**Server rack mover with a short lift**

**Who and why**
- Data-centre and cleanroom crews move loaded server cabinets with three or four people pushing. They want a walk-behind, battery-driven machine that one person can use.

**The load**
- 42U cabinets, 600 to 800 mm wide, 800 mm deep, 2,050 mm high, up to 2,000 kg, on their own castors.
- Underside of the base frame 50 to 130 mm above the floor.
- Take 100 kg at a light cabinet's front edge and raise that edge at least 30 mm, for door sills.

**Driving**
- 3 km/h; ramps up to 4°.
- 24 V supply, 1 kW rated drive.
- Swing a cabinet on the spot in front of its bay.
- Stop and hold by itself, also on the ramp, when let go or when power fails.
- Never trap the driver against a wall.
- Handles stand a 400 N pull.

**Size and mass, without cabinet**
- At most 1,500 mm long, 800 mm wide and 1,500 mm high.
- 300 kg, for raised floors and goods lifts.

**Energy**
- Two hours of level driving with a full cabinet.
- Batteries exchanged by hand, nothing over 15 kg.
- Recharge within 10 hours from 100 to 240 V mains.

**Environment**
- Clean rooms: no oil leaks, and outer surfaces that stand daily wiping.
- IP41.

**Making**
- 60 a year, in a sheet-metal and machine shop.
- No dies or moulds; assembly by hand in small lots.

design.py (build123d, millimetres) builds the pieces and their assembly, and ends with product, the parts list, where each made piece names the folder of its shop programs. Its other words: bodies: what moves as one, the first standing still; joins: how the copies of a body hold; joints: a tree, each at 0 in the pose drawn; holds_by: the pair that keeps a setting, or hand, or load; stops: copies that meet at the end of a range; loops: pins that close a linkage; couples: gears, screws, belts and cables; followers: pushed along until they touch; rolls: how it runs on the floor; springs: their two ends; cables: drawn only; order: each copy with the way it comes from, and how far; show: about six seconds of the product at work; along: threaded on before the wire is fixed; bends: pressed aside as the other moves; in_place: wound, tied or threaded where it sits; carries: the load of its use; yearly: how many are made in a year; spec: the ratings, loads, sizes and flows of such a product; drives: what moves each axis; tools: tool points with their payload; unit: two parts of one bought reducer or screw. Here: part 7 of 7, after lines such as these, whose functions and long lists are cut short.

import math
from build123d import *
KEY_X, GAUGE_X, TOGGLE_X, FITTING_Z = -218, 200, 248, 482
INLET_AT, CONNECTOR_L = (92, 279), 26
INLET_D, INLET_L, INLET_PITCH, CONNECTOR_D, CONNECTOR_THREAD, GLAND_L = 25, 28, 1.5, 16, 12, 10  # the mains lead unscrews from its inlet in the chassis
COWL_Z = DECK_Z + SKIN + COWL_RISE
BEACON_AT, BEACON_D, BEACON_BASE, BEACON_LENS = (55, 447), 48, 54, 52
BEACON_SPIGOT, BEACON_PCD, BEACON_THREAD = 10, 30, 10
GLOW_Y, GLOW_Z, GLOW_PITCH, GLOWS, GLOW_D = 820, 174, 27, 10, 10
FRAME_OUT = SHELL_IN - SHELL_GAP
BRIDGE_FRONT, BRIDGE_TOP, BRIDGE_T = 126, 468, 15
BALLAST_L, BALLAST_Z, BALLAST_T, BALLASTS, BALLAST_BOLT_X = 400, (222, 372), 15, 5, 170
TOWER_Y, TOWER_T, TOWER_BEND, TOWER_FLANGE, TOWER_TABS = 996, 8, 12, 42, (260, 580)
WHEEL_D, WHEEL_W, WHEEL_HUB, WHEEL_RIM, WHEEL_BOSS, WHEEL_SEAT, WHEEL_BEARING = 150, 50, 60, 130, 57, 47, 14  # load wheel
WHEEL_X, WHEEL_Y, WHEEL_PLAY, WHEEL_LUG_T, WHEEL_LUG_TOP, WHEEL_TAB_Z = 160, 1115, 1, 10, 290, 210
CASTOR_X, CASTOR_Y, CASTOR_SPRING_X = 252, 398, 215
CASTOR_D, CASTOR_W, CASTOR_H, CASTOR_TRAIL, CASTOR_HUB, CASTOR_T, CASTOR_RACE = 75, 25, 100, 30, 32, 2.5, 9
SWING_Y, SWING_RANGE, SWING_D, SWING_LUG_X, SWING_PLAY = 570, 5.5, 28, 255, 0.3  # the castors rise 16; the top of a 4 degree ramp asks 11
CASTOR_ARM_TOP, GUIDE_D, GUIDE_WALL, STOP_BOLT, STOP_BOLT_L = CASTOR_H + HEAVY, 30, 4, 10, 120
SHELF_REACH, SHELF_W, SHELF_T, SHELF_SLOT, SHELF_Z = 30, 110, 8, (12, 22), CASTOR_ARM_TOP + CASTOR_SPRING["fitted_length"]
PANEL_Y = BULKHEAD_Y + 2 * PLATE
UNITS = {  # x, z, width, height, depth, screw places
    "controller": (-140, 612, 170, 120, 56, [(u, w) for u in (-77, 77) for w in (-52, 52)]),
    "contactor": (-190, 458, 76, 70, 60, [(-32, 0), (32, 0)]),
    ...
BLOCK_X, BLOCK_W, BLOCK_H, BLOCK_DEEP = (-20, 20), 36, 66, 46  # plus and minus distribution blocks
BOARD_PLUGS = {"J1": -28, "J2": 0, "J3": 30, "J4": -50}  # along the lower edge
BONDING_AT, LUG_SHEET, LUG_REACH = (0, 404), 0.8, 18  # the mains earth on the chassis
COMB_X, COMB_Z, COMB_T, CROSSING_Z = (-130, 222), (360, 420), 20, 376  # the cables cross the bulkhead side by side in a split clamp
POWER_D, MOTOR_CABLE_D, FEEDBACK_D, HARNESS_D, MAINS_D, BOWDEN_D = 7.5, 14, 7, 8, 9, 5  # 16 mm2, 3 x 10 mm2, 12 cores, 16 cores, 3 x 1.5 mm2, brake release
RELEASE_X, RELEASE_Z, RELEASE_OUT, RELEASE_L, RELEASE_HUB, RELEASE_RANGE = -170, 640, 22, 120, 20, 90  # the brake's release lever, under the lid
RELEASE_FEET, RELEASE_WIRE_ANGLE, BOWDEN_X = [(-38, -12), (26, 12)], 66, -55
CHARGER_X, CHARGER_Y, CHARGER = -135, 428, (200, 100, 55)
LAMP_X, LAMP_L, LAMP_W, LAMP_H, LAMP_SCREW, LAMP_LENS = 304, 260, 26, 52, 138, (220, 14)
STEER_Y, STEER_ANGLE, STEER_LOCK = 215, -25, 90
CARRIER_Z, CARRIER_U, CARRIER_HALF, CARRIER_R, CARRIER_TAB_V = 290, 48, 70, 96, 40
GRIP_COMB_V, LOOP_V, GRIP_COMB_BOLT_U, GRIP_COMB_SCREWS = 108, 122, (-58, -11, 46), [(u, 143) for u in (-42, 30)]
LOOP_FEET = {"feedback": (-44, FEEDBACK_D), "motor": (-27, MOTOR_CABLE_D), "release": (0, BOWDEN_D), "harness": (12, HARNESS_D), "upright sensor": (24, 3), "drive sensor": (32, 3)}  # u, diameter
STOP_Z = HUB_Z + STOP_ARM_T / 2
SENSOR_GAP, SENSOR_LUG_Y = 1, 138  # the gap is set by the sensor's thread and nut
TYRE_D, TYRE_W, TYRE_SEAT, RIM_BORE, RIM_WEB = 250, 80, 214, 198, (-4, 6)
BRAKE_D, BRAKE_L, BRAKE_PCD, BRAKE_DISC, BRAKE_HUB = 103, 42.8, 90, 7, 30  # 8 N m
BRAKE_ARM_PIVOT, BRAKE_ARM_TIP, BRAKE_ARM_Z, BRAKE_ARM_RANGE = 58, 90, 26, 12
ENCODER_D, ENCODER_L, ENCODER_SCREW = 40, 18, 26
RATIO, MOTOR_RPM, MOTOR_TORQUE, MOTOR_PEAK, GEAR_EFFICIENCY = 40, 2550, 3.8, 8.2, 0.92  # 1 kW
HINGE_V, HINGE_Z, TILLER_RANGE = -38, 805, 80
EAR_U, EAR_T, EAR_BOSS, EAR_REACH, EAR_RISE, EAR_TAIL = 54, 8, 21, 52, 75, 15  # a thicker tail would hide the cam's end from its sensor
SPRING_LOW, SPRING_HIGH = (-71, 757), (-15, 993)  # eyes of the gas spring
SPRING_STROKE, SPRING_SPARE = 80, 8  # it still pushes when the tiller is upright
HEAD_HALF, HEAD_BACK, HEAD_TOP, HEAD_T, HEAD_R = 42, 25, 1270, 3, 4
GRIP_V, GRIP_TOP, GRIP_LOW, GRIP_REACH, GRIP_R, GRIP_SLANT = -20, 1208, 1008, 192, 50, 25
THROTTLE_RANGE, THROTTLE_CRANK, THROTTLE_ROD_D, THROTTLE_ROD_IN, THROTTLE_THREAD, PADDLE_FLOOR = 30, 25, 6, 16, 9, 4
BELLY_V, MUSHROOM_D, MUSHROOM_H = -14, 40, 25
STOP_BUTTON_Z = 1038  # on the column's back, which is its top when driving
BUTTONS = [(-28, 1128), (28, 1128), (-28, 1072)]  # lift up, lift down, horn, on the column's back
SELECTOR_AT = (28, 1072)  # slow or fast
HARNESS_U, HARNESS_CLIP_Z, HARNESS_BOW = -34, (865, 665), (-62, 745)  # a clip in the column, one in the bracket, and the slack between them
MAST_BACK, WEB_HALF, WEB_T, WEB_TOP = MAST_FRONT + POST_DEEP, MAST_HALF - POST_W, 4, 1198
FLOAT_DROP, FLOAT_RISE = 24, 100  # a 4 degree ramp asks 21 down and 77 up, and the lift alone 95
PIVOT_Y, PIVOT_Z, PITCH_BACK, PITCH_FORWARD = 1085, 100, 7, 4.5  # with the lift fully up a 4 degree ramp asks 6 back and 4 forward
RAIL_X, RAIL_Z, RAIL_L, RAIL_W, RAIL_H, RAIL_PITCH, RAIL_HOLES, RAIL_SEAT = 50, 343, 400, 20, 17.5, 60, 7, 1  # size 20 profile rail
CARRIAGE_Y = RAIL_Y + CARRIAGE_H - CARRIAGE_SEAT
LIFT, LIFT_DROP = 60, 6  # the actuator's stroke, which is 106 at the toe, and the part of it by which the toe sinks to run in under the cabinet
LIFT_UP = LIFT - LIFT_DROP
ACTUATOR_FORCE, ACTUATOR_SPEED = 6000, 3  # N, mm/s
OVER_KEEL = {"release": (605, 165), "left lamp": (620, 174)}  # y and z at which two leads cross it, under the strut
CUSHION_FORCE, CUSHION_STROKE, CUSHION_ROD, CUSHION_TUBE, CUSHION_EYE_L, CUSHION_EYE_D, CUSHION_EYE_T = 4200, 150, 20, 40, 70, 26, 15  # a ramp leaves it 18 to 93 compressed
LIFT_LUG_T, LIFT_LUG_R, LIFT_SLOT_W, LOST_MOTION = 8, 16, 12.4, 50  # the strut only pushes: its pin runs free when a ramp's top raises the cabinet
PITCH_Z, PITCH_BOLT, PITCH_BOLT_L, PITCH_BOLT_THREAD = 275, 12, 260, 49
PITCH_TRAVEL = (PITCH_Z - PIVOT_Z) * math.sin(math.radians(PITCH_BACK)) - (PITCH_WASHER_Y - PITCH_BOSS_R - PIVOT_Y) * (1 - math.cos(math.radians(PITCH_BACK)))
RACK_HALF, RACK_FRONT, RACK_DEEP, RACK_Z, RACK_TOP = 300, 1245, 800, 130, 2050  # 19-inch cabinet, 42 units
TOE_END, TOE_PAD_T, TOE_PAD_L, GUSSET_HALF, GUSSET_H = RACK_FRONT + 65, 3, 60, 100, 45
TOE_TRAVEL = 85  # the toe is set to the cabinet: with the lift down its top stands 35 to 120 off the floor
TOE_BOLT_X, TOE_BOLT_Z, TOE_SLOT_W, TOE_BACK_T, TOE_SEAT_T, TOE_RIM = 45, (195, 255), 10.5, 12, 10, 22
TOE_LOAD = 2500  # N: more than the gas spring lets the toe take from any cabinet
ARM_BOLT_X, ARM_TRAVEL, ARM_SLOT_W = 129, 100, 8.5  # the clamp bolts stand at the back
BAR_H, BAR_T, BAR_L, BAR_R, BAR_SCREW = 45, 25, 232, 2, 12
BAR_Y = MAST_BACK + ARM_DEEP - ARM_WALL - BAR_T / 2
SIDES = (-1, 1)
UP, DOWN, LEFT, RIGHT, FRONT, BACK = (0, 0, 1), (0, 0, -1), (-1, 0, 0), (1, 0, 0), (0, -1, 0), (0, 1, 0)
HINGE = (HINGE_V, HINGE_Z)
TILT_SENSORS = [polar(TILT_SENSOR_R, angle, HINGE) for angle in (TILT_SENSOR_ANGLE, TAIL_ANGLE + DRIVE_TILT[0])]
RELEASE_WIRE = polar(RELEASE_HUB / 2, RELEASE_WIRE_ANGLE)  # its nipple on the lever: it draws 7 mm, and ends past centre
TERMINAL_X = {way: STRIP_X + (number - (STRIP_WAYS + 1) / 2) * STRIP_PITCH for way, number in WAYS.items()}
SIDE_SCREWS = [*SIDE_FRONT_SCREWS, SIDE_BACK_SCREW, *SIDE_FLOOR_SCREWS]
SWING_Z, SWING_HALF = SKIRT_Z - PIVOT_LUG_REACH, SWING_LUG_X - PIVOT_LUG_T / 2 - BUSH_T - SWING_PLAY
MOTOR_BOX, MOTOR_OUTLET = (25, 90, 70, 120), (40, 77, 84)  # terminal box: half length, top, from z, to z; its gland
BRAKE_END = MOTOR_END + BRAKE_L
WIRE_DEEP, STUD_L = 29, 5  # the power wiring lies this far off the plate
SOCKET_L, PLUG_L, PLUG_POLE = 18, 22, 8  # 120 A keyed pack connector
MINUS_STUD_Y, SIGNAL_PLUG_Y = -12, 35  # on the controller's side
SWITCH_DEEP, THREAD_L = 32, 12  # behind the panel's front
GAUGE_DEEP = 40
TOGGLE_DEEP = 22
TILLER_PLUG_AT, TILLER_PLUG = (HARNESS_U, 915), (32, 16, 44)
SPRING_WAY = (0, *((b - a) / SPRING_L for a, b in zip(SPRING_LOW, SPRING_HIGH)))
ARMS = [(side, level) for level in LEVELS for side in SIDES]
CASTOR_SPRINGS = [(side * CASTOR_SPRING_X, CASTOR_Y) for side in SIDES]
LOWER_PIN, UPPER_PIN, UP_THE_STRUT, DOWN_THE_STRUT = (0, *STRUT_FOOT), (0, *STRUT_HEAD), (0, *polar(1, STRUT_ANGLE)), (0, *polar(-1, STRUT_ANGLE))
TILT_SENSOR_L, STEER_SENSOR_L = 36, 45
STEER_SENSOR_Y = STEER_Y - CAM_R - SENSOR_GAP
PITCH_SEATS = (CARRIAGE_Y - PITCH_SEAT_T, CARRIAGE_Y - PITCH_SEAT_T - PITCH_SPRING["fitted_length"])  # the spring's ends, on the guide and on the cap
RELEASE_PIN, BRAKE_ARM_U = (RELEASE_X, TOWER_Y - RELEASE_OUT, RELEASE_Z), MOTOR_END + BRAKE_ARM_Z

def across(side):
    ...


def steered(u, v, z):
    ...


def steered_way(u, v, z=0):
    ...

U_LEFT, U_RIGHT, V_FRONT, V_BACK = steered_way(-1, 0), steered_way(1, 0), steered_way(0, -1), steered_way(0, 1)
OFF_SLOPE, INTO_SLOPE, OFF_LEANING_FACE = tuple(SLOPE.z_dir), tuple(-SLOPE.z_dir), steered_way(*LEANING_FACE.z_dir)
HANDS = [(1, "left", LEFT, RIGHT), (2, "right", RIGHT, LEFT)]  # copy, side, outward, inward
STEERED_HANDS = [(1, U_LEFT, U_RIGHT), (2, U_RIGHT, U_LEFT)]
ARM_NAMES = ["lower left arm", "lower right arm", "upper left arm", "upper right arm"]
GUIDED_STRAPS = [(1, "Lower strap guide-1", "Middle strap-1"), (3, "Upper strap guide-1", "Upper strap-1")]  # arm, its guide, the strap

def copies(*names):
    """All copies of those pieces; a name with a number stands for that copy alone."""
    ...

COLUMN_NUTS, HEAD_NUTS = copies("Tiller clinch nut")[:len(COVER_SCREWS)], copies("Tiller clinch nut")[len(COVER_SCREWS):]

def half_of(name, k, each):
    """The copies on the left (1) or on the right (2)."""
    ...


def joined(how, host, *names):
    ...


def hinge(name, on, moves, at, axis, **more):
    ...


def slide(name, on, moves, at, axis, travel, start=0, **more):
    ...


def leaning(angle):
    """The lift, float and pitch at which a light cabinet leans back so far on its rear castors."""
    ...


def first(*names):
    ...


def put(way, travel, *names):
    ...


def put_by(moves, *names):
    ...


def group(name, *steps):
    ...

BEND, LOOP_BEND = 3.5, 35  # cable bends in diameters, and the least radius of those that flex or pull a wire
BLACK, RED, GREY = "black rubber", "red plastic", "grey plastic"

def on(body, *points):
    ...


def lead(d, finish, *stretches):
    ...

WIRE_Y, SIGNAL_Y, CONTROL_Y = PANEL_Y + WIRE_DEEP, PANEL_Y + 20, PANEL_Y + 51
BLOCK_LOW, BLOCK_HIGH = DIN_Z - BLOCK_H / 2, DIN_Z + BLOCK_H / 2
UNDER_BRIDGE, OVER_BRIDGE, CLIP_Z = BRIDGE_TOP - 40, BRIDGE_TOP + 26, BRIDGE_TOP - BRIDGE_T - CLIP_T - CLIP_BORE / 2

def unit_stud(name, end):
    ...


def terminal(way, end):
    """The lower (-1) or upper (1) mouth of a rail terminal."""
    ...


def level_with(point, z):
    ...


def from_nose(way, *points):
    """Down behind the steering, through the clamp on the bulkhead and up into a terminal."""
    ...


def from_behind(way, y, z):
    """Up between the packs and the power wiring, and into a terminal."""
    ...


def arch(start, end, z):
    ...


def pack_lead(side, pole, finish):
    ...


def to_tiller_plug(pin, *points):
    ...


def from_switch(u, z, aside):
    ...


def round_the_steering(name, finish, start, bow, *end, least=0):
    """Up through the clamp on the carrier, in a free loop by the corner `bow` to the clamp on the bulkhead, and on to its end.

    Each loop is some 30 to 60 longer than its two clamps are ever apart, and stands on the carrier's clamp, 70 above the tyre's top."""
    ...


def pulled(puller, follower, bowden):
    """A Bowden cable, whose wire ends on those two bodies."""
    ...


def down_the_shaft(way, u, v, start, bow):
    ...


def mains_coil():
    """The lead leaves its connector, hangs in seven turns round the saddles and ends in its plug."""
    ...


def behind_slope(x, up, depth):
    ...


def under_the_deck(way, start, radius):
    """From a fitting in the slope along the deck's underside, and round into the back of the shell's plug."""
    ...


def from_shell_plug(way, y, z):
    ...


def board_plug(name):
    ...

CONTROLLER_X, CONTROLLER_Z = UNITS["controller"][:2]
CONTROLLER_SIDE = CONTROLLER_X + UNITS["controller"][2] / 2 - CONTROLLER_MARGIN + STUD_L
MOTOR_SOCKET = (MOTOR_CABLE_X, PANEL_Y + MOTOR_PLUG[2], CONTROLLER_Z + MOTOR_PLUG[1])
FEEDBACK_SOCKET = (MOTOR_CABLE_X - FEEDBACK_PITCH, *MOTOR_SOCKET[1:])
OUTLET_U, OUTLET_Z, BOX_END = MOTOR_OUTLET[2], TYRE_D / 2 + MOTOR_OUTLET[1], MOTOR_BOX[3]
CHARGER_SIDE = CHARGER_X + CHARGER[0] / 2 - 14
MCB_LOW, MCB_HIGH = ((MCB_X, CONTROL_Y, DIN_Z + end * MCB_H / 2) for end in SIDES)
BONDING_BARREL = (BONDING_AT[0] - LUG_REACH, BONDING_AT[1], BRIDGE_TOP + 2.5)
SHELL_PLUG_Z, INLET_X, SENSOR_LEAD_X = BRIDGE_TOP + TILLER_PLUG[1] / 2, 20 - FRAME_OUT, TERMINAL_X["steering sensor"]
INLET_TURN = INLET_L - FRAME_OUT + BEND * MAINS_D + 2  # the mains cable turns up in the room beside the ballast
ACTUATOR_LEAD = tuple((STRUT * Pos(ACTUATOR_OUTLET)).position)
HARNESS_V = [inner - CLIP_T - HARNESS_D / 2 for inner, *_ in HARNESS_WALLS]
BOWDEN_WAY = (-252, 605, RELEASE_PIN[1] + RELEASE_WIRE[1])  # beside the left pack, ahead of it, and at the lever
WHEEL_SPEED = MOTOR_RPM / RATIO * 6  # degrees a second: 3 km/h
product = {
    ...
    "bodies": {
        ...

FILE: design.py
        "tiller": copies("Column", "Hinge ear", "Hinge tube", "Hinge bush", "Upper spring lug", "Shoulder plate", "Head shell", "Head top", "Grip brace", "Grip tube", "Grip sleeve", "Upper grip sleeve", "Grip plug",
                         "Grip doubler", "Grip screw", "Throttle sensor", "Throttle screw", "Stop button", "Stop button head", "Belly switch", "Belly button", "Switch nut-1", "Switch nut-2", "Switch nut-3",
                         "Speed selector", "Push button", "Button nut", "Tiller plug", "Harness clip-1", "Harness screw-1", "Harness nut-1", "Tiller clinch nut", "Face cover", "Head cover", "Face screw",
                         "Grip bar", "Grip tang", "Tang washer", "Tang screw", "Spring pin-2", "Spring clip-2"),
        "spring tube": copies("Gas spring tube"),
        "spring rod": copies("Gas spring rod"),
        "throttle": copies("Paddle", "Paddle screw", "Throttle rod", "Throttle lever", "Lever screw"),
        "actuator": copies("Actuator case"),
        "actuator rod": copies("Actuator rod", "Strut nut", "Cushion rod"),
        "cushion tube": copies("Cushion tube"),
        "strut pin": copies("Actuator pin-2", "Actuator clip-2"),
        "carriage": copies("Lift carriage", "Carriage screw", "Carriage plate", "Pivot lug", "Pivot lug screw", "Pivot bush", "Pitch buffer", "Pitch guide", "Pitch spring"),
        "pitch bolt": copies("Pitch bolt", "Pitch washer", "Pitch spacer", "Pitch cap", "Pitch nut"),
        "mast": copies("Mast post", "Post cap", "Mast web", "Mast rib", "Lift lug", "Pitch rib", "Pitch boss", "Pivot ear", "Pivot pin", "Pivot circlip", "Toe seat", "Toe washer", "Toe bolt", "Strap bridge", "Arm tube", "Guide screw",
                       "Winch rib", "Winch web", "Winch seat", "Ring stud", "Tensioner", "Tensioner handle", "Tensioner bolt", "Tensioner nut", "Strap ring",
                       "Lower strap", "Middle strap", "Upper strap", "Strap buckle", "Corner sleeve", "Cabinet", "Cabinet mesh"),
        "toe": copies("Toe back", "Toe plate", "Toe gusset", "Toe pad", "Heel pad"),
        **{name: [f"{piece}-{k}" for piece in ("Arm bar", "Pad carrier", "Pad", "Clamp washer", "Clamp bolt")] + half_of("Pad screw", k, 2) + [guide for arm, guide, _ in GUIDED_STRAPS if arm == k]
           for k, name in enumerate(ARM_NAMES, 1)},
        **{f"{side} wheel": [f"Load wheel-{k}", f"Load wheel tread-{k}"] for k, side, *_ in HANDS},
        "castor axle": copies("Castor axle", "Castor arm", "Castor guide", "Castor stop bolt", "Castor stop nut", "Castor stem", "Castor nut"),
        **{f"{side} castor": [f"Castor fork-{k}"] for k, side, *_ in HANDS},
        **{f"{side} castor wheel": [f"Castor wheel-{k}"] for k, side, *_ in HANDS},
    },
    "joins": [
        *[join for k, *_ in HANDS for join in joined("weld", f"Side frame-{k}", "Bulkhead", "Front tie", "Bridge", "Tower", "Floor", f"Castor shelf-{k}")],
        *joined("weld", "Bulkhead-1", "Bridge", "Floor", "Actuator lug"), *joined("weld", "Tower-1", "Wheel lug", "Floor"), *joined("weld", "Bridge-1", "Buffer lug", "Sensor lug"),
        *joined("weld", "Floor-1", "Pack pan", "Clamp post", "Actuator lug"), *joined("weld", "Steering hub-1", "Stop arm"), *joined("weld", "Carrier top-1", "Carrier side", "Harness hanger"),
        *[join for k, *_ in HANDS for join in joined("weld", f"Bracket cheek-{k}", "Steering plate", "Bracket frame", "Bracket back")],
        *joined("weld", "Bracket frame-1", "Lower spring lug", "Steering plate"), *joined("weld", "Bracket back-1", "Sensor plate", "Steering plate"),
        *joined("weld", "Column-1", "Hinge ear", "Upper spring lug", "Shoulder plate"), *joined("weld", "Hinge tube-1", "Hinge ear"),
        *joined("weld", "Head shell-1", "Grip doubler"), *joined("weld", "Column-1", "Grip bar"),
        *joined("weld", "Head shell-1", "Shoulder plate", "Head top"), *[join for k, *_ in HANDS for join in joined("weld", f"Grip tube-{k}", f"Grip brace-{k}", f"Grip plug-{k}", f"Grip tang-{k}")],
        *joined("weld", "Nose panel-1", "Left nose side", "Right nose side"), *joined("weld", "Cowl-1", "Cowl end"),
        *joined("weld", "Left nose side-1", "Pocket wall-1", "Pocket top-1", "Cable saddle"), *joined("weld", "Right nose side-1", "Pocket wall-2", "Pocket top-2"),
        *[[f"{a}-{k}", f"{b}-{k}", "weld"] for a, b in [("Pocket top", "Pocket wall"), ("Saddle lip", "Cable saddle"), ("Post cap", "Mast post"), ("Pivot ear", "Mast post"), ("Strap bridge", "Mast post"),
                                                      ("Winch seat", "Winch web"), ("Axle flag", "Wheel axle"), ("Castor guide", "Castor arm")] for k in (1, 2)], *joined("weld", "Castor axle-1", "Castor arm"),
        *joined("weld", "Lid-1", "Lid stiffener"), *joined("weld", "Mast web-1", "Mast post", "Winch rib"), *joined("weld", "Toe plate-1", "Toe back", "Toe gusset"), *joined("weld", "Toe back-1", "Toe gusset"),
        *joined("weld", "Mast rib-1", "Lift lug"), *joined("weld", "Pitch rib-1", "Pitch boss"), *joined("weld", "Toe seat-1", "Pivot ear"), *[[guide, f"Pad carrier-{arm}", "weld"] for arm, guide, _ in GUIDED_STRAPS],
        *[join for k, *_ in HANDS for join in joined("weld", f"Mast post-{k}", "Arm tube", "Toe seat", "Mast rib", "Pitch rib")],
        *joined("weld", "Mast post-1", "Ring stud"), *joined("weld", "Mast post-2", "Winch rib", "Winch web"),
        *[join for k in (1, 2) for host in ("Winch web", "Winch seat") for join in joined("weld", f"{host}-{k}", *half_of("Winch rib", k, 2))],
        *joined("press", "Steering housing-1", "Bearing cup"), *joined("press", "Steering shaft-1", "Bearing cone-1"), *joined("press", "Carrier side-1", "Reducer dowel", "Reducer diamond pin"), *joined("press", "Hinge tube-1", "Hinge bush"),
        *[[f"{place} bush-{k}", f"{place} lug-{k}", "press"] for place in ("Castor", "Pivot") for k in (1, 2)],
        *joined("press", "Stop rod-1", "Stop sleeve"), *joined("press", "Steering shaft-1", "Steering seal"),
        *[[f"{sleeve}-{k}", f"Grip tube-{k}", "press"] for sleeve in ("Grip sleeve", "Upper grip sleeve") for k in (1, 2)],  # soft sleeves, stretched on and drawn as fitted
        *joined("press", "Column-1", *COLUMN_NUTS), *joined("press", "Head top-1", *HEAD_NUTS), *joined("press", "Nose panel-1", "Deck clinch nut-1", "Deck clinch nut-3"),
        *joined("press", "Deck insert-1", "Deck clinch nut-2"),  # the sheet flows into each nut's undercut
        *[[f"{end} clinch nut-{k}", f"Housing {end.lower()}-1", "press"] for end in ("Front", "Back") for k in range(1, 5)],
        *[[f"Pad-{k}", f"Pad carrier-{k}", "glue"] for k in range(1, 5)], ["Toe pad-1", "Toe plate-1", "glue"], ["Heel pad-1", "Toe gusset-1", "glue"], ["Deck seal-1", "Deck insert-1", "glue"],
        ["Tiller plug-1", "Column-1", "glue"], ["Shell plug-1", "Bridge-1", "glue"], ["Mast apron-1", "Housing back-1", "glue"], *joined("glue", "Nose panel-1", "Deck clip"),
        *[join for k, *_ in HANDS for join in joined("glue", f"Side frame-{k}", *half_of("Shell spacer", k, 2))],
        *joined("snap", "Terminal rail-1", "Distribution block", "Control breaker", "Terminal strip"), ["Harness grommet-1", "Harness hanger-1", "snap"],
        *[[f"Pack plug-{k}", f"Battery pack-{k}", "press"] for k in (1, 2)],  # held by its contact springs and pulled off by hand
        *joined("rests", "Lid-1", "Left housing side", "Right housing side"), ["Mains plug-1", "Pocket top-1", "rests"],
        # Each ring is hooked behind its stud's head and kept there by the strap's pull; the strap ends in a sewn eye, not a knot
        *[join for k, strap in enumerate(("Middle strap-1", "Upper strap-1"), 1) for join in ([f"Strap ring-{k}", f"Ring stud-{k}", "linked"], [strap, f"Strap ring-{k}", "tie"], [strap, f"Tensioner-{k}", "linked"])],
        *joined("tie", "Lower strap-1", "Mast post", "Strap buckle"),  # no knot: the strap runs round both posts, under their bridges, and is wound tight round the ratchet's spool
        *[join for k, strap in enumerate(("Lower strap-1", "Middle strap-1", "Upper strap-1"), 1) for join in joined("tie", strap, *half_of("Corner sleeve", k, 4))],  # threaded under their keepers
    ],
    "joints": [
        hinge("steering", "frame", "steer", (0, STEER_Y, BRIDGE_TOP), UP, range=[-STEER_LOCK - STEER_ANGLE, STEER_LOCK - STEER_ANGLE], holds_by="hand"),
        hinge("drive", "steer", "drive wheel", steered(0, 0, TYRE_D / 2), U_RIGHT),
        hinge("motor", "steer", "rotor", steered(CARRIER_U, 0, TYRE_D / 2), U_RIGHT),
        hinge("brake release", "frame", "release lever", RELEASE_PIN, DOWN, range=[0, RELEASE_RANGE], holds_by=["Release lever-1", "Release base-1"]),
        hinge("brake arm", "steer", "brake arm", steered(BRAKE_ARM_U, BRAKE_ARM_PIVOT, TYRE_D / 2), UP, range=[0, BRAKE_ARM_RANGE]),
        hinge("tiller", "steer", "tiller", steered(0, *HINGE), U_RIGHT, range=[0, TILLER_RANGE], holds_by="hand"),  # let go, the gas spring stands it upright
        hinge("spring eye", "tiller", "spring tube", steered(0, *SPRING_HIGH), U_RIGHT),
        slide("spring stroke", "spring tube", "spring rod", steered(0, *SPRING_LOW), steered_way(*SPRING_WAY), SPRING_STROKE, -SPRING_SPARE),
        hinge("throttle", "tiller", "throttle", steered(0, GRIP_V, GRIP_TOP), U_RIGHT, range=[-THROTTLE_RANGE, THROTTLE_RANGE], holds_by="hand"),  # let go, the sensor's spring centres it
        slide("lift", "actuator", "actuator rod", LOWER_PIN, UP_THE_STRUT, LIFT, -LIFT_DROP, after={"slot.slide": LIFT_DROP, "float": 0, "pitch": 0}),
        slide("float", "frame", "carriage", (0, CARRIAGE_Y, RAIL_Z), UP, FLOAT_DROP + FLOAT_RISE, -FLOAT_DROP, holds_by=["Cushion rod-1", "Cushion tube-1"], after={"lift": LIFT_UP, "slot.slide": 0, "pitch": PITCH_FORWARD}),
        hinge("pitch", "carriage", "mast", (0, PIVOT_Y, PIVOT_Z), RIGHT, range=[-PITCH_BACK, PITCH_FORWARD], after={"lift": LIFT_UP, "slot.slide": LOST_MOTION, "float": FLOAT_RISE}),
        {"name": "slot", "type": "turn-slide", "on": "mast", "moves": "strut pin", "at": UPPER_PIN, "axis": DOWN_THE_STRUT, "about": RIGHT, "range": {"slide": [0, LOST_MOTION]}, "holds_by": "load"},
        slide("cushion", "actuator rod", "cushion tube", LOWER_PIN, DOWN_THE_STRUT, CUSHION_STROKE),
        hinge("strut", "frame", "actuator", LOWER_PIN, RIGHT),
        slide("pitch bolt", "carriage", "pitch bolt", (0, CARRIAGE_Y, PITCH_Z), BACK, PITCH_TRAVEL),
        slide("toe", "mast", "toe", (0, MAST_BACK, TOE_BOLT_Z[0]), DOWN, TOE_TRAVEL, holds_by=["Toe washer-1", "Toe back-1"]),
        *[slide(name, "mast", name, (side * ARM_BOLT_X, BAR_Y, level), across(side), ARM_TRAVEL, holds_by=[f"Clamp washer-{k}", f"Arm tube-{(k + 1) // 2}"])
          for k, (name, (side, level)) in enumerate(zip(ARM_NAMES, ARMS), 1)],
        *[hinge(f"{name} wheel", "frame", f"{name} wheel", (way[0] * WHEEL_X, WHEEL_Y, WHEEL_D / 2), RIGHT) for _, name, way, _ in HANDS],
        hinge("castor swing", "frame", "castor axle", (0, SWING_Y, SWING_Z), LEFT, range=[0, SWING_RANGE]),  # the castors rise over a ramp's top
        *[hinge(f"{name} castor", "castor axle", f"{name} castor", (way[0] * CASTOR_X, CASTOR_Y, CASTOR_H), UP) for _, name, way, _ in HANDS],
        *[hinge(f"{name} castor wheel", f"{name} castor", f"{name} castor wheel", (way[0] * CASTOR_X, CASTOR_Y + CASTOR_TRAIL, CASTOR_D / 2), RIGHT) for _, name, way, _ in HANDS],
    ],
    "stops": [
        {"joint": "steering", "at": STEER_LOCK - STEER_ANGLE, "between": ["Stop arm-1", "Steering buffer-1"]},
        {"joint": "steering", "at": -STEER_LOCK - STEER_ANGLE, "between": ["Stop arm-1", "Steering buffer-2"]},
        *[{"joint": "tiller", "at": end, "between": ["Hinge ear-1", "Stop sleeve-1"]} for end in (0, TILLER_RANGE)],
        *[{"joint": "throttle", "at": end * THROTTLE_RANGE, "between": ["Throttle rod-1", "Head shell-1"]} for end in SIDES],
        *[{"joint": name, "at": end, "between": [f"Clamp bolt-{k}", f"Arm tube-{(k + 1) // 2}"]} for k, name in enumerate(ARM_NAMES, 1) for end in (0, ARM_TRAVEL)],
        *[{"joint": "float", "at": end, "between": ["Carriage plate-1", "Float stop-1"]} for end in (-FLOAT_DROP, FLOAT_RISE)],
        *[{"joint": "slot.slide", "at": end, "between": ["Actuator pin-2", "Lift lug-1"]} for end in (0, LOST_MOTION)],
        {"joint": "pitch", "at": PITCH_FORWARD, "between": ["Pitch rib-1", "Pitch buffer-1"]},
        {"joint": "pitch", "at": -PITCH_BACK, "between": ["Pitch boss-1", "Pitch washer-1"]},
        {"joint": "pitch bolt", "at": 0, "between": ["Pitch spacer-1", "Carriage plate-1"]},
        {"joint": "pitch bolt", "at": PITCH_TRAVEL, "between": ["Pitch cap-1", "Pitch guide-1"]},
        *[{"joint": "toe", "at": end, "between": [bolt, "Toe back-1"]} for end, bolt in ((0, "Toe bolt-1"), (TOE_TRAVEL, "Toe bolt-2"))],
        *[{"joint": "castor swing", "at": end, "between": [stop, "Castor shelf-1"]} for end, stop in ((0, "Castor stop nut-1"), (SWING_RANGE, "Castor guide-1"))],
    ],
    "loops": [{"between": ["spring rod", "steer"], "at": steered(0, *SPRING_LOW), "axis": U_RIGHT},
              {"between": ["cushion tube", "strut pin"], "at": UPPER_PIN, "axis": RIGHT}],
    "followers": [{"joint": "pitch bolt", "between": ["Pitch washer-1", "Pitch boss-1"], "toward": -1}],
    "couples": [{"follows": "motor", "drive": "drive", "ratio": -RATIO, "between": ["Reducer sun-1", "Reducer hub-1"], "unit": True},
                {"follows": "brake arm", "drive": "brake release", "ratio": BRAKE_ARM_RANGE / RELEASE_RANGE, "cable": True}],
    "springs": [
        *[{"copy": f"Castor spring-{k}", "from": ["castor axle", (x, y, CASTOR_ARM_TOP)], "to": ["frame", (x, y, SHELF_Z)]} for k, (x, y) in enumerate(CASTOR_SPRINGS, 1)],
        {"copy": "Pitch spring-1", "from": ["carriage", (0, PITCH_SEATS[0], PITCH_Z)], "to": ["pitch bolt", (0, PITCH_SEATS[1], PITCH_Z)]},
    ],
    "bends": [["Mast apron-1", post] for post in copies("Mast post", "Mast web", "Mast rib")],
    "rolls": {"along": FRONT, "wheels": [["drive", "Drive tyre-1"], *[[f"{side} wheel", f"Load wheel tread-{k}"] for k, side, *_ in HANDS], *[[f"{side} castor wheel", f"Castor wheel-{k}"] for k, side, *_ in HANDS]]},
    # With the lift fully up the strut presses the drive wheel down with 3600 to 4100 N under a 2000 kg cabinet. On a 4 degree slope it then needs a friction of 0.47 to hold
    # the cabinet either way round, and 0.45 to climb; for that the cabinet goes first, on the motor's short-time torque.
    "drives": [
        {"joint": "drive", "by": ["Motor stator-1", "Motor rotor-1"], "rated": round(MOTOR_TORQUE * RATIO * GEAR_EFFICIENCY), "peak": round(MOTOR_PEAK * RATIO * GEAR_EFFICIENCY), "speed": WHEEL_SPEED, "brake": True},
        {"joint": "lift", "by": ["Actuator case-1", "Actuator rod-1"], "rated": ACTUATOR_FORCE, "peak": ACTUATOR_FORCE, "speed": ACTUATOR_SPEED, "brake": True},
    ],
    "tools": [{"on": "Toe pad-1", "at": (0, RACK_FRONT + TOE_PAD_L / 2, RACK_Z), "payload_kg": 100}],  # the share that the toe raises; a heavier cabinet stays on its own castors while the gas spring gives way
    "carries": [{"on": ["Toe pad-1"], "newtons": TOE_LOAD}],
    # Rails
    #   Traction, 24 V, 125 A: both packs with their own protection and 100 A fuses, plus block, breaker, contactor, controller; back by the minus block. 16 mm2.
    #   Interface board, 24 V, 8 A: plus block, 16 A control breaker, terminal strip. 2.5 mm2. It feeds two rails, each with its own fuse:
    #     Control, 3 A: key switch, stop button, coils, buttons, lamps and sensors. 0.5 mm2.
    #     Lift, 5 A: supply relay, reversing relays, actuator. 1.5 mm2.
    #   Sound, 12 V, 0.5 A: the converter. Sensors, 5 V, 0.1 A: the controller.
    #   Charging, 100 to 240 V AC: mains lead, connector and inlet (3.5 A at most), fused charger; 24 V 10 A from there by the terminal strip and the control breaker to the packs, with a core that blocks driving.
    #   Earth: the mains lead's third core, the charger's case, and the bonding screw on a bare patch of the bridge. The 24 V rails are isolated from the chassis.
    # Drivers and inputs
    #   Motor, 110 A at most: the controller's 150 A bridge, by the motor cable.
    #   Brake, 1 A, Hall sensors, encoder and winding temperature: the controller's brake output and inputs, by the motor's terminal box and the 12 cores of the feedback cable.
    #   Actuator, 3 A: two reversing relays on the interface board, by the terminal strip. Its own switches end the stroke. At 2.9 A, which is about 5700 N, the board cuts
    #     "up" off until the button is let go; "down" still works.
    #   Stop button and key switch: in series with the contactor's coil and the lift's supply relay, so that either takes the power off both drives and lets the brake fall in.
    #   Belly switch, on the tiller's end: the controller's emergency reverse input, which drives the machine away from a driver who is being trapped.
    #   Brake release: the lever under the lid pulls the brake's arm by a Bowden cable and stays over centre; its switch, a controller input, blocks driving meanwhile.
    #   Throttle, speed selector and horn button: controller inputs; nose first the controller allows 1 km/h. Lift buttons: the relays. All by the tiller plug, the harness and the terminal strip.
    #   Tiller sensors, both normally open: controller inputs, by the terminal strip. The brake lifts only while the drive sensor sees the cam and the upright sensor doesn't,
    #     so a loose, dead or unplugged sensor stops the machine. After the key is turned the controller must first see the opposite, which finds one that is stuck on.
    #   Steering sensor (full speed only while it sees its cam): a controller input, by the terminal strip.
    #   Beacon, gauge, and by their toggle the floor lamps: the control rail behind the key switch. The leads of key, gauge and toggle part at the shell's plug.
    "cables": [
        *[pack_lead(side, pole, finish) for side in SIDES for pole, finish in enumerate((RED, BLACK))],
        lead(POWER_D, RED, arch((BLOCK_X[0] - PLUG_POLE, WIRE_Y, BLOCK_HIGH), unit_stud("breaker", 1), 528)),
        lead(POWER_D, RED, arch(unit_stud("breaker", -1), unit_stud("contactor", -1), 388)),
        lead(POWER_D, RED, on("frame", unit_stud("contactor", 1), level_with(unit_stud("contactor", 1), unit_stud("controller", -1)[2]))),
        lead(POWER_D, BLACK, on("frame", (BLOCK_X[1] - PLUG_POLE, WIRE_Y, BLOCK_HIGH), (BLOCK_X[1] - PLUG_POLE, WIRE_Y, 520), (-38, WIRE_Y, 552), (-38, WIRE_Y, CONTROLLER_Z + MINUS_STUD_Y), (CONTROLLER_SIDE, WIRE_Y, CONTROLLER_Z + MINUS_STUD_Y))),
        round_the_steering("motor", "orange plastic", on("steer", (OUTLET_U, MOTOR_OUTLET[0], OUTLET_Z), (OUTLET_U, LOOP_V, OUTLET_Z), (LOOP_FEET["motor"][0], LOOP_V, 230)), (-150, 320, 432),
                           level_with(MOTOR_SOCKET, CROSSING_Z), MOTOR_SOCKET),
        round_the_steering("feedback", GREY, on("steer", (OUTLET_U + 24, MOTOR_BOX[0], OUTLET_Z), (OUTLET_U + 24, 138, OUTLET_Z), (LOOP_FEET["feedback"][0], 138, OUTLET_Z), (LOOP_FEET["feedback"][0], LOOP_V, 262)), (-262, 342, 392),
                           level_with(FEEDBACK_SOCKET, CROSSING_Z), FEEDBACK_SOCKET),
        pulled("release lever", "brake arm", round_the_steering(
            "release", BLACK, on("steer", (BRAKE_ARM_U - 2, BRAKE_ARM_TIP, TYRE_D / 2), (108, BRAKE_ARM_TIP, TYRE_D / 2), (100, 150, 175), (LOOP_FEET["release"][0], 160, 215), (LOOP_FEET["release"][0], LOOP_V, 265)),
            (-100, 350, 440), (BOWDEN_X, BOWDEN_WAY[1], CROSSING_Z), (*BOWDEN_WAY[:2], CROSSING_Z), (BOWDEN_WAY[0], BOWDEN_WAY[2], RELEASE_Z), (RELEASE_X + RELEASE_WIRE[0], BOWDEN_WAY[2], RELEASE_Z), least=LOOP_BEND)),
        lead(4, GREY, on("frame", (RELEASE_X - 10, TOWER_Y - 10, RELEASE_Z - 18), (RELEASE_X - 10, TOWER_Y - 10, 140), (-30, 950, 140), (-30, 660, 140), (-30, *OVER_KEEL["release"]), (40, *OVER_KEEL["release"]),
                         *from_behind("release", 562, 140))),
        lead(4, BLACK, on("steer", (BRAKE_END - 18, 0, (TYRE_D + BRAKE_D) / 2), (BRAKE_END - 18, 0, OUTLET_Z - 4), (BOX_END, 0, OUTLET_Z - 4))),
        lead(4, GREY, on("steer", (BRAKE_END + 11, 0, (TYRE_D + ENCODER_D) / 2), (BRAKE_END + 11, 0, OUTLET_Z + 5), (BOX_END, 0, OUTLET_Z + 5))),
        # Between its two clips the harness has a bow of slack for the tiller's stroke.
        down_the_shaft("harness", -2.5, 0, on("tiller", (HARNESS_U, -10, TILLER_PLUG_AT[1] - TILLER_PLUG[2] / 2), (HARNESS_U, HARNESS_V[0], HARNESS_CLIP_Z[0] + 12), (HARNESS_U, HARNESS_V[0], HARNESS_CLIP_Z[0] - 15))
                       + on("steer", (HARNESS_U, -12, 792), (HARNESS_U, *HARNESS_BOW), (HARNESS_U, HARNESS_V[1], 700), (HARNESS_U, HARNESS_V[1], HARNESS_CLIP_Z[1] - 22)), (210, 317, 425)),
        *[down_the_shaft(way, 3.5, v, on("steer", (EAR_U - SENSOR_GAP - TILT_SENSOR_L, *place), (6, *place), (6, place[0], 700)), bow)
          for way, place, v, bow in zip(("upright sensor", "drive sensor"), TILT_SENSORS, (-2, 2), ((232, 308, 408), (246, 302, 398)))],
        to_tiller_plug(0, *from_switch(*BUTTONS[0], -18)), to_tiller_plug(1, *from_switch(*BUTTONS[2], -10)),
        to_tiller_plug(2, (-8, GRIP_V - 13, GRIP_TOP), (-8, -39.5, GRIP_TOP - 6), (-8, -39.5, 1150), (-20, -44, 1100), (-26, -47, 1048)),
        *[to_tiller_plug(pin, (u, BELLY_V - 9.8, HEAD_TOP - 27), (u, -39.5, HEAD_TOP - 27), (u, -39.5, 1150), (u - 8, -44, 1100), (u - 18, -47, 1048)) for pin, u in ((3, -2), (4, 2))],
        to_tiller_plug(5, *from_switch(*BUTTONS[1], -39)), *[to_tiller_plug(pin, *from_switch(SELECTOR_AT[0] + u, SELECTOR_AT[1], -4)) for pin, u in ((8, -3), (9, 3))],
        *[to_tiller_plug(pin, (u, -SWITCH_DEEP, STOP_BUTTON_Z), (u, -47, STOP_BUTTON_Z)) for pin, u in ((6, -7), (7, -3))],
        under_the_deck("key", KEY_X, 10), from_shell_plug("key", 364, SHELL_PLUG_Z), under_the_deck("gauge", GAUGE_X, 25), from_shell_plug("gauge", 354, OVER_BRIDGE),
        *[lead(2.5, finish, on("frame", *(behind_slope(x, up, depth) for x, depth in ((TOGGLE_X, TOGGLE_DEEP), (TOGGLE_X, GAUGE_DEEP + 14), (GAUGE_X + 12, GAUGE_DEEP + 14), (GAUGE_X + 12, GAUGE_DEEP)))))
          for up, finish in ((-2, RED), (2, GREY))],  # two cores of the gauge's lead go on to the toggle
        from_nose("steering sensor", (0, STEER_SENSOR_Y - STEER_SENSOR_L, STOP_Z), (0, 92, STOP_Z), (0, 92, UNDER_BRIDGE), (SENSOR_LEAD_X, 110, UNDER_BRIDGE), (SENSOR_LEAD_X, 160, UNDER_BRIDGE),
                  (SENSOR_LEAD_X, 200, CLIP_Z), (SENSOR_LEAD_X, 440, CLIP_Z)),
        from_nose("beacon", (*BEACON_AT, COWL_Z - BEACON_THREAD), (*BEACON_AT, 530), (225, 475, 530), (225, 440, 522), (TERMINAL_X["beacon"], 440, 516)),  # with slack to lift the cowl
        mains_coil(),

        lead(MAINS_D, BLACK, on("frame", (INLET_L - FRAME_OUT, *INLET_AT), (INLET_TURN, *INLET_AT), (INLET_TURN, INLET_AT[0], 350), (INLET_X, 112, 430), (INLET_X, 112, OVER_BRIDGE), (INLET_X, CHARGER_Y, OVER_BRIDGE),
                                (2 * CHARGER_X - CHARGER_SIDE, CHARGER_Y, OVER_BRIDGE))),
        lead(3, "#9ab520 plastic", on("frame", (CHARGER_SIDE, BONDING_AT[1], BRIDGE_TOP + 10), (CHARGER_SIDE + 9, BONDING_AT[1], BRIDGE_TOP + 10), (BONDING_BARREL[0] - 8, *BONDING_BARREL[1:]), BONDING_BARREL)),
        from_nose("charger", (CHARGER_SIDE, CHARGER_Y, OVER_BRIDGE), (TERMINAL_X["charger"], CHARGER_Y, OVER_BRIDGE)),
        *[lead(4, GREY, on("frame", (side * LAMP_X, GLOW_Y - LAMP_L / 2, 165), (side * LAMP_X, 660, 165), (side * LAMP_X, 660, 215), (side * 259, 660, 215), (side * 259, 575, 215), (side * 246, 575, 146), *across, *from_behind(way, 575, 146)))
          for side, way, across in zip(SIDES, ("left lamp", "right lamp"), ([(-130, 575, 146), (-70, *OVER_KEEL["left lamp"]), (70, *OVER_KEEL["left lamp"]), (130, 575, 146)], []))],
        lead(6, BLACK, on("actuator", ACTUATOR_LEAD), on("frame", *from_behind("actuator", *ACTUATOR_LEAD[1:]))),
        lead(4, RED, arch((BLOCK_X[0] + PLUG_POLE, CONTROL_Y, BLOCK_HIGH), MCB_HIGH, 520)),
        lead(4, RED, on("frame", MCB_LOW, level_with(MCB_LOW, 392), (TERMINAL_X["plus"], CONTROL_Y, 392), level_with(terminal("plus", -1), 408), terminal("plus", -1))),
        lead(4, BLACK, on("frame", (BLOCK_X[1] + PLUG_POLE, WIRE_Y + 14, BLOCK_HIGH), (BLOCK_X[1] + PLUG_POLE, WIRE_Y + 14, 504), (TERMINAL_X["minus"], WIRE_Y + 14, 516), level_with(terminal("minus", 1), 496), terminal("minus", 1))),
        *[lead(4, GREY, on("frame", terminal(way, 1), level_with(terminal(way, 1), 520), level_with(board_plug(plug), 552), board_plug(plug))) for plug, way in zip(BOARD_PLUGS, ("plus", "actuator", "harness", "key"))],
        lead(7, GREY, on("frame", terminal("controller", 1), level_with(terminal("controller", 1), 510), (100, 566, 560), (20, 566, CONTROLLER_Z + SIGNAL_PLUG_Y), (-30, PANEL_Y + 44, CONTROLLER_Z + SIGNAL_PLUG_Y),
                         (CONTROLLER_SIDE, PANEL_Y + 44, CONTROLLER_Z + SIGNAL_PLUG_Y))),
        lead(4, GREY, on("frame", terminal("converter", 1), level_with(terminal("converter", 1), 500), (137, SIGNAL_Y + 12, 530), (132, SIGNAL_Y, UNITS["converter"][1] - 14), (UNITS["converter"][0] - 31, SIGNAL_Y, UNITS["converter"][1] - 14))),
        lead(4, GREY, on("frame", (UNITS["converter"][0], SIGNAL_Y, UNITS["converter"][1] - UNITS["converter"][3] / 2), (UNITS["converter"][0], SIGNAL_Y, UNITS["sounder"][1] + UNITS["sounder"][3] / 2))),
        lead(4, GREY, on("frame", terminal("sounder", 1), level_with(terminal("sounder", 1), 500), (TERMINAL_X["sounder"], SIGNAL_Y, UNITS["sounder"][1] - UNITS["sounder"][3] / 2))),
        lead(4, GREY, on("frame", (UNITS["contactor"][0] + 18, WIRE_Y + 16, unit_stud("contactor", 1)[2] - STUD_L), (UNITS["contactor"][0] + 18, WIRE_Y + 16, CONTROLLER_Z - UNITS["controller"][3] / 2))),
    ],
    "order": [
        first("Side frame-1"), put(RIGHT, 30, "Bulkhead", "Front tie", "Tower"), put(RIGHT, 30, "Bridge"), put(RIGHT, 30, "Side frame-2"), put(DOWN, 140, "Floor"),
        *[put(inward, 20, f"Castor shelf-{k}") for k, _, _, inward in HANDS],
        put(BACK, 30, "Wheel lug"), put(UP, 40, "Actuator lug", "Buffer lug", "Sensor lug", "Pack pan", "Clamp post"), put(RIGHT, 35, "Mains inlet"),
        *[put(BACK, 30, f"Ballast plate-{k + 1}") for k in range(BALLASTS)], put(BACK, 100, "Ballast screw"), put(UP, 20, "Deck post", "Shell plug"), put(DOWN, 20, "Earth strap"), put(DOWN, 15, "Earth screw"),
        put(FRONT, 20, "Cable comb"), put(FRONT, 35, "Cable comb screw"), put(DOWN, 20, "Cable clamp"), put(DOWN, 80, "Cable clamp bolt"), put(UP, 15, "Cable clamp nut"),
        put(DOWN, 15, "Cable clip"), put(DOWN, 15, "Clip screw"),
        *[step for k, _, outward, inward in HANDS for step in (
            put(BACK, 170, f"Load wheel-{k}", f"Load wheel tread-{k}", f"Load wheel bearings-{k}"),
            group(f"axle {k}", first(f"Wheel axle-{k}"), put(outward, 10, f"Axle flag-{k}")), put(outward, 90, f"@axle {k}"), put(outward, 20, f"Flag screw-{k}"))],
        *[group(f"castor lug {k}", first(f"Castor lug-{k}"), put(inward, 25, f"Castor bush-{k}")) for k, _, _, inward in HANDS],
        group("castors", first("Castor axle"), put(FRONT, 20, "Castor arm"), put(UP, 10, "Castor guide"), put(DOWN, 130, "Castor stop bolt"),
              *[step for k, _, outward, _ in HANDS for step in (put(DOWN, 40, f"Castor stem-{k}", f"Castor fork-{k}", f"Castor wheel-{k}"), put(outward, 30, f"@castor lug {k}"))],
              put(UP, 30, "Castor nut"), put(UP, 120, "Castor spring")),
        put(DOWN, 200, "@castors"), put(UP, 25, "Castor lug screw"), *[put_by([(UP, 40), (inward, 100), (DOWN, 260)], f"Castor stop nut-{k}") for k, _, _, inward in HANDS],
        # On the bench the lower cone is pressed on by its inner ring, and the nut sets the sliding upper one. The whole unit then goes up into the bridge, and comes down again for service.
        group("steering head", first("Steering housing"), put(DOWN, 45, "Bearing cup-1"), put(UP, 30, "Bearing cup-2")),
        group("drive unit", first("Steering shaft"), put(UP, 270, "Steering seal"), put(UP, 245, "Bearing cone-1"), put(UP, 260, "@steering head"), put(UP, 130, "Bearing cone-2"), put(UP, 110, "Bearing nut"),
              group("carrier", first("Carrier top"), put(DOWN, 25, "Carrier side", "Harness hanger"), put(V_BACK, 15, "Harness grommet"), put(U_LEFT, 20, "Reducer dowel", "Reducer diamond pin"),
                    put(UP, 15, "Steering comb"), put(UP, 35, "Steering comb screw"), put(UP, 25, "Steering clamp"), put(V_BACK, 60, "Steering clamp bolt"), put(V_FRONT, 12, "Steering clamp nut")),
              put(DOWN, 20, "@carrier"), put(DOWN, 35, "Carrier screw"),
              put(U_LEFT, 120, "Reducer spindle", "Reducer hub", "Reducer sun", "Hub bearing inner", "Hub bearing outer", "Hub seal"), put(U_RIGHT, 35, "Spindle screw"),
              put(U_RIGHT, 70, "Motor stator", "Motor rotor"), put(U_RIGHT, 110, "Motor screw"), put(U_RIGHT, 60, "Brake coil", "Brake disc", "Brake arm"), put(U_RIGHT, 60, "Brake screw"),
              put(U_RIGHT, 15, "Motor encoder"), put(U_RIGHT, 15, "Encoder screw"), put(U_LEFT, 110, "Drive rim", "Drive tyre"), put(U_LEFT, 65, "Wheel screw")),
        put(DOWN, 560, "@drive unit"), put(UP, 35, "Housing screw"), put(BACK, 20, "Steering buffer"), put(U_RIGHT, 15, "Steering key"),
        group("hub", first("Steering hub"), put(DOWN, 20, "Stop arm")), put(UP, 100, "@hub"), put(FRONT, 25, "Steering sensor"), put(FRONT, 40, "Steering sensor nut"),
        put(UP, 20, "Charger"), put(UP, 15, "Charger screw", "Bonding lug"), put(UP, 15, "Bonding screw"), put(UP, 50, "Floor lamp"), put(UP, 15, "Lamp screw"),
        put(FRONT, 20, "Release base", "Release lever"), put(FRONT, 15, "Release screw"),
        group("electrics", first("Electrics plate"), put(BACK, 20, "Controller", "Contactor", "Breaker", "Converter", "Sounder", "Terminal rail", "Standoff"), put(BACK, 15, "Unit screw"),
              put(BACK, 20, "Distribution block", "Control breaker", "Terminal strip", "Interface board"), put(BACK, 15, "Board screw", "Terminal rail screw")),
        put_by([(BACK, 20), (UP, 320)], "@electrics"), put(BACK, 20, "Panel screw"),
        *[group(f"{end.lower()} wall", first(f"Housing {end.lower()}"), *[put(inward, 10, *half_of(f"{end} clinch nut", k, 2)) for k, _, _, inward in HANDS], *more)
          for end, more in (("Front", []), ("Back", [put(DOWN, 10, "Mast apron")]))],
        put(UP, 580, "@front wall"), put(BACK, 220, "@back wall"), put(UP, 15, "Top screw"),
        *[step for k, side, outward, _ in HANDS for step in (put(outward, 40, f"{side.title()} housing side"), put(outward, 15, f"Side latch-{k}", *half_of("Side screw", k, len(SIDE_SCREWS))))],
        group("mast", first("Mast post-1"), group("lift rib", first("Mast rib"), put(FRONT, 15, "Lift lug")), group("pitch rib", first("Pitch rib"), put(BACK, 10, "Pitch boss")),
              put(RIGHT, 20, "Toe seat", "Mast web"), put(RIGHT, 20, "@lift rib"), put(RIGHT, 20, "@pitch rib"), put(RIGHT, 20, "Mast post-2"), put(UP, 10, "Post cap"), put(FRONT, 70, "Pivot ear"),
              put(BACK, 20, "Arm tube"), put(FRONT, 30, "Winch rib", "Ring stud", "Strap bridge"), put(FRONT, 40, "Winch web"), put(RIGHT, 90, "Winch seat"),
              put(RIGHT, 20, "Tensioner", "Tensioner handle"), put(RIGHT, 25, "Tensioner bolt"), put(LEFT, 15, "Tensioner nut"),
              *[step for k, (side, _) in enumerate(ARMS, 1) for step in (
                  group(f"pad {k}", first(f"Pad carrier-{k}"), *[put(FRONT, 10, guide) for arm, guide, _ in GUIDED_STRAPS if arm == k], put(BACK, 10, f"Pad-{k}")),
                  put(across(side), BAR_L + 10, f"Arm bar-{k}"), put(BACK, 10, f"Clamp washer-{k}"), put(BACK, 30, f"Clamp bolt-{k}"), put(across(side), 80, f"@pad {k}"), put(across(side), 25, *half_of("Pad screw", k, 2)))],
              put(FRONT, 15, "Guide screw")),
        group("carriage", first("Carriage plate"), put(BACK, 20, "Pivot lug"), put(FRONT, 35, "Pivot lug screw"), *[put(outward, 25, f"Pivot bush-{k}") for k, _, outward, _ in HANDS],
              put(BACK, 15, "Pitch buffer")),
        group("toe", first("Toe plate"), put(UP, 10, "Toe back"), put(UP, 50, "Toe gusset"), put(BACK, 15, "Heel pad"), put(UP, 50, "Toe pad")),
        group("lift", first("Rail plate"), put(BACK, 30, "Lift rail"), put(BACK, 35, "Rail screw"), put(UP, 400, "Lift carriage-1", "Lift carriage-3"), put(UP, 200, "Lift carriage-2", "Lift carriage-4"),
              put(BACK, 120, "@carriage"), put(BACK, 25, "Carriage screw"), put(BACK, 50, "Float stop"), put(BACK, 65, "Float screw"), put(BACK, 70, "@mast"),
              put(RIGHT, 165, "Pivot pin"), *[put(outward, 10, f"Pivot circlip-{k}") for k, _, outward, _ in HANDS],
              put(FRONT, 70, "Pitch guide"), put(FRONT, 100, "Pitch spring"), put(FRONT, 50, "Pitch cap"), put(BACK, 100, "Pitch spacer"), put(BACK, 40, "Pitch washer"), put(BACK, 300, "Pitch bolt"), put(FRONT, 60, "Pitch nut"),
              put(BACK, 20, "@toe"), put(BACK, 10, "Toe washer"), put(BACK, 30, "Toe bolt")),
        group("strut", first("Actuator case", "Actuator rod"), group("cushion", first("Cushion rod", "Cushion tube"), put(DOWN_THE_STRUT, 25, "Strut nut")), put(UP_THE_STRUT, 25, "@cushion")),
        put(UP_THE_STRUT, 900, "@strut"), put_by([(LEFT, 50), (BACK, 90), (UP, 540)], "Actuator pin-1"), put(UP, 15, "Actuator clip-1"),
        put(BACK, 360, "@lift"), put_by([(FRONT, 55), (UP, 560)], "Rail plate screw"), put_by([(LEFT, 40), (DOWN, 60), (BACK, 120)], "Actuator pin-2"), put(UP, 15, "Actuator clip-2"),
        put(UP, 580, "Battery pack"), put_by([(FRONT, 20), (UP, 450)], "Pack plug"), put(UP, 60, "Pack bar"), put(UP, 40, "Pack knob"),
        group("insert", first("Deck insert"), put(UP, 20, "Deck seal"), put(DOWN, 10, "Deck clinch nut-2")), put(UP, 40, "@insert"), put(UP, 15, "Insert screw"),
        group("bracket", first("Steering plate"), put(UP, 15, "Bracket cheek"), put(V_FRONT, 30, "Bracket frame"), put(V_BACK, 130, "Lower spring lug"), put(V_BACK, 20, "Bracket back"),
              put_by([(V_FRONT, 5), (UP, 100)], "Sensor plate"), put_by([(V_FRONT, 15), (UP, 180)], "Harness clip-2"), put(V_BACK, 15, "Harness screw-2"), put(V_FRONT, 15, "Harness nut-2")),
        put(UP, 30, "@bracket"), put(UP, 30, "Hub nut"), put(UP, 30, "Plate screw"), put(U_LEFT, 25, "Tiller sensor"), put(U_LEFT, 22, "Tiller sensor nut"),
        group("stop", first("Stop rod"), *[put(outward, 20, f"Stop sleeve-{k}") for k, outward, _ in STEERED_HANDS]), put(UP, 50, "@stop"), *[put(outward, 25, f"Stop rod screw-{k}", f"Cheek screw-{k}") for k, outward, _ in STEERED_HANDS],
        *[group(f"grip {k}", first(f"Grip tube-{k}"), put(inward, 25, f"Grip plug-{k}", f"Grip tang-{k}"), put(inward, 30, f"Grip brace-{k}"),
                *[{"put": [f"{sleeve}-{k}"], "along": f"Grip tube-{k}"} for sleeve in ("Upper grip sleeve", "Grip sleeve")], put(inward, 65, f"Paddle-{k}")) for k, _, inward in STEERED_HANDS],
        group("head top", first("Head top"), put(V_BACK, 80, *HEAD_NUTS)),
        group("tiller", first("Column"), put_by([(V_BACK, 8), (UP, 340)], *COLUMN_NUTS), put(DOWN, 70, "Hinge ear"), put(U_RIGHT, 140, "Hinge tube"), put(V_FRONT, 60, "Upper spring lug"), put(UP, 180, "Grip bar"), put(UP, 10, "Shoulder plate"), put(UP, 10, "Head shell"),
              put(V_FRONT, 60, "Grip doubler"), put(UP, 30, "@head top"),
              *[put(outward, 30, f"Hinge bush-{k}") for k, outward, _ in STEERED_HANDS],
              put(UP, 45, "Belly switch", "Belly button"), put_by([(DOWN, 36), (V_FRONT, 60)], "Switch nut-1"),
              put(V_BACK, 45, "Push button", "Speed selector"), put(V_BACK, 45, "Stop button", "Stop button head"), put_by([(V_FRONT, 34), (U_LEFT, 15), (V_FRONT, 40)], "Switch nut-2"), put(V_FRONT, 70, "Switch nut-3"),
              *[put_by([(V_FRONT, 34), (steered_way(-u / abs(u), 0), 15), (V_FRONT, 40)], f"Button nut-{k}") for k, (u, _) in enumerate(BUTTONS, 1)],
              put(V_FRONT, 85, "Throttle sensor", "Throttle lever"), put(V_BACK, 15, "Throttle screw"), put(U_RIGHT, 110, "Throttle rod"), put(V_FRONT, 40, "Lever screw"),
              put_by([(V_FRONT, 12), (U_RIGHT, 30), (V_FRONT, 70)], "Tiller plug", "Harness clip-1"), put(V_BACK, 15, "Harness screw-1"), put(V_FRONT, 15, "Harness nut-1"),
              put_by([(steered_way(*SPRING_WAY), -10), (V_FRONT, 70)], "Gas spring tube", "Gas spring rod"), put_by([(U_LEFT, 23), (DOWN, 12), (V_FRONT, 60)], "Spring pin-2"), put(UP, 15, "Spring clip-2"),
              *[step for k, outward, _ in STEERED_HANDS for step in (put(outward, 60, f"@grip {k}"), put(outward, 30, f"Paddle screw-{k}"))], put(V_FRONT, 40, "Grip screw", "Tang washer"), put(V_FRONT, 45, "Tang screw")),
        put(UP, 100, "@tiller"), put(U_RIGHT, 165, "Hinge pin"), *[put(outward, 10, f"Hinge circlip-{k}") for k, outward, _ in STEERED_HANDS], put(U_LEFT, 26, "Spring pin-1"), put(UP, 15, "Spring clip-1"),
        put(V_FRONT, 30, "Face cover", "Head cover", "Lower bracket cover"), put(OFF_LEANING_FACE, 20, "Upper bracket cover"), put(V_FRONT, 15, "Face screw", "Lower cover screw"), put(OFF_LEANING_FACE, 15, "Upper cover screw"),
        # The shell goes on last, from the front and under the steering plate, so that it comes off for service with the tiller in place.
        group("shell", first("Nose panel"), put(LEFT, 20, "Left nose side"), put(RIGHT, 20, "Right nose side"), put(DOWN, 10, "Deck clinch nut-1", "Deck clinch nut-3", "Deck clip"),
              *[step for k, _, outward, _ in HANDS for step in (put(outward, 20, f"Pocket wall-{k}"), put(outward, 60, f"Pocket top-{k}"))],
              put(LEFT, 20, "Cable saddle"), put(LEFT, 20, "Saddle lip"), put(OFF_SLOPE, 50, "Key switch", "Battery gauge", "Lamp switch"), put(INTO_SLOPE, 50, "Switch nut-4", "Gauge nut", "Lamp switch nut")),
        *[put(outward, 10, *half_of("Shell spacer", k, 2)) for k, _, outward, _ in HANDS],
        put(FRONT, 15, "Front screw"), put(FRONT, 520, "@shell"), put(UP, 15, "Deck screw"), *[put(outward, 15, *half_of("Shell screw", k, 2)) for k, _, outward, _ in HANDS], put(LEFT, 20, "Mains connector"), put(LEFT, 60, "Mains plug"),
        group("cowl", first("Cowl"), put(UP, 25, "Cowl end"), put(UP, 20, "Beacon base", "Beacon lens"), put(DOWN, 15, "Beacon screw")), put_by([(UP, 12), (FRONT, 20), (UP, 30)], "@cowl"), put(UP, 15, "Cowl screw"),
        group("lid", first("Lid"), put(DOWN, 20, "Lid stiffener"), put(UP, 10, "Lid handle"), put(DOWN, 20, "Handle screw")), put(UP, 45, "@lid"),
        put(BACK, 80, "Cabinet", "Cabinet mesh"), put_by([(RIGHT, 18), (FRONT, 20)], "Strap ring"), *[put(across(side), 60, *copies("Corner sleeve")[k::2]) for k, side in enumerate(SIDES)],
        put(RIGHT, 30, "Strap buckle"), {"put": copies("Lower strap", "Middle strap", "Upper strap"), "in_place": "threaded"},
    ],
    "show": [
        {"move": {**leaning(1.9), "steering": -STEER_ANGLE / 2}, "seconds": 0.6},
        {"move": {**leaning(3.8), "steering": -STEER_ANGLE}, "seconds": 0.6},
        {"move": {"tiller": 55, "throttle": 25}, "seconds": 1},
        {"move": {"roll": 350}, "seconds": 2},
        {"move": {"steering": 70, "throttle": 0}, "seconds": 1},
        {"move": {**leaning(1.9), "tiller": 20, "steering": 35}, "seconds": 0.6},
        {"move": {"lift": 0, "float": 0, "pitch": 0, "tiller": 0, "steering": 0}, "seconds": 0.6},
    ],
    "spec": {
        "grams": 300000, "volts": 24, "watts": 1000,
        "ip": 41,
        "loads": [*[{"on": f"Pad-{k}", "newtons": 2200, "way": FRONT} for k in (2, 4)], {"on": "Tensioner-2", "newtons": 1500, "way": BACK}, {"on": "Toe pad-1", "newtons": TOE_LOAD, "way": DOWN},
                  {"on": "Grip tube-2", "newtons": 400, "way": V_FRONT}, {"joint": "drive", "newton_metres": 255}],
    },
}
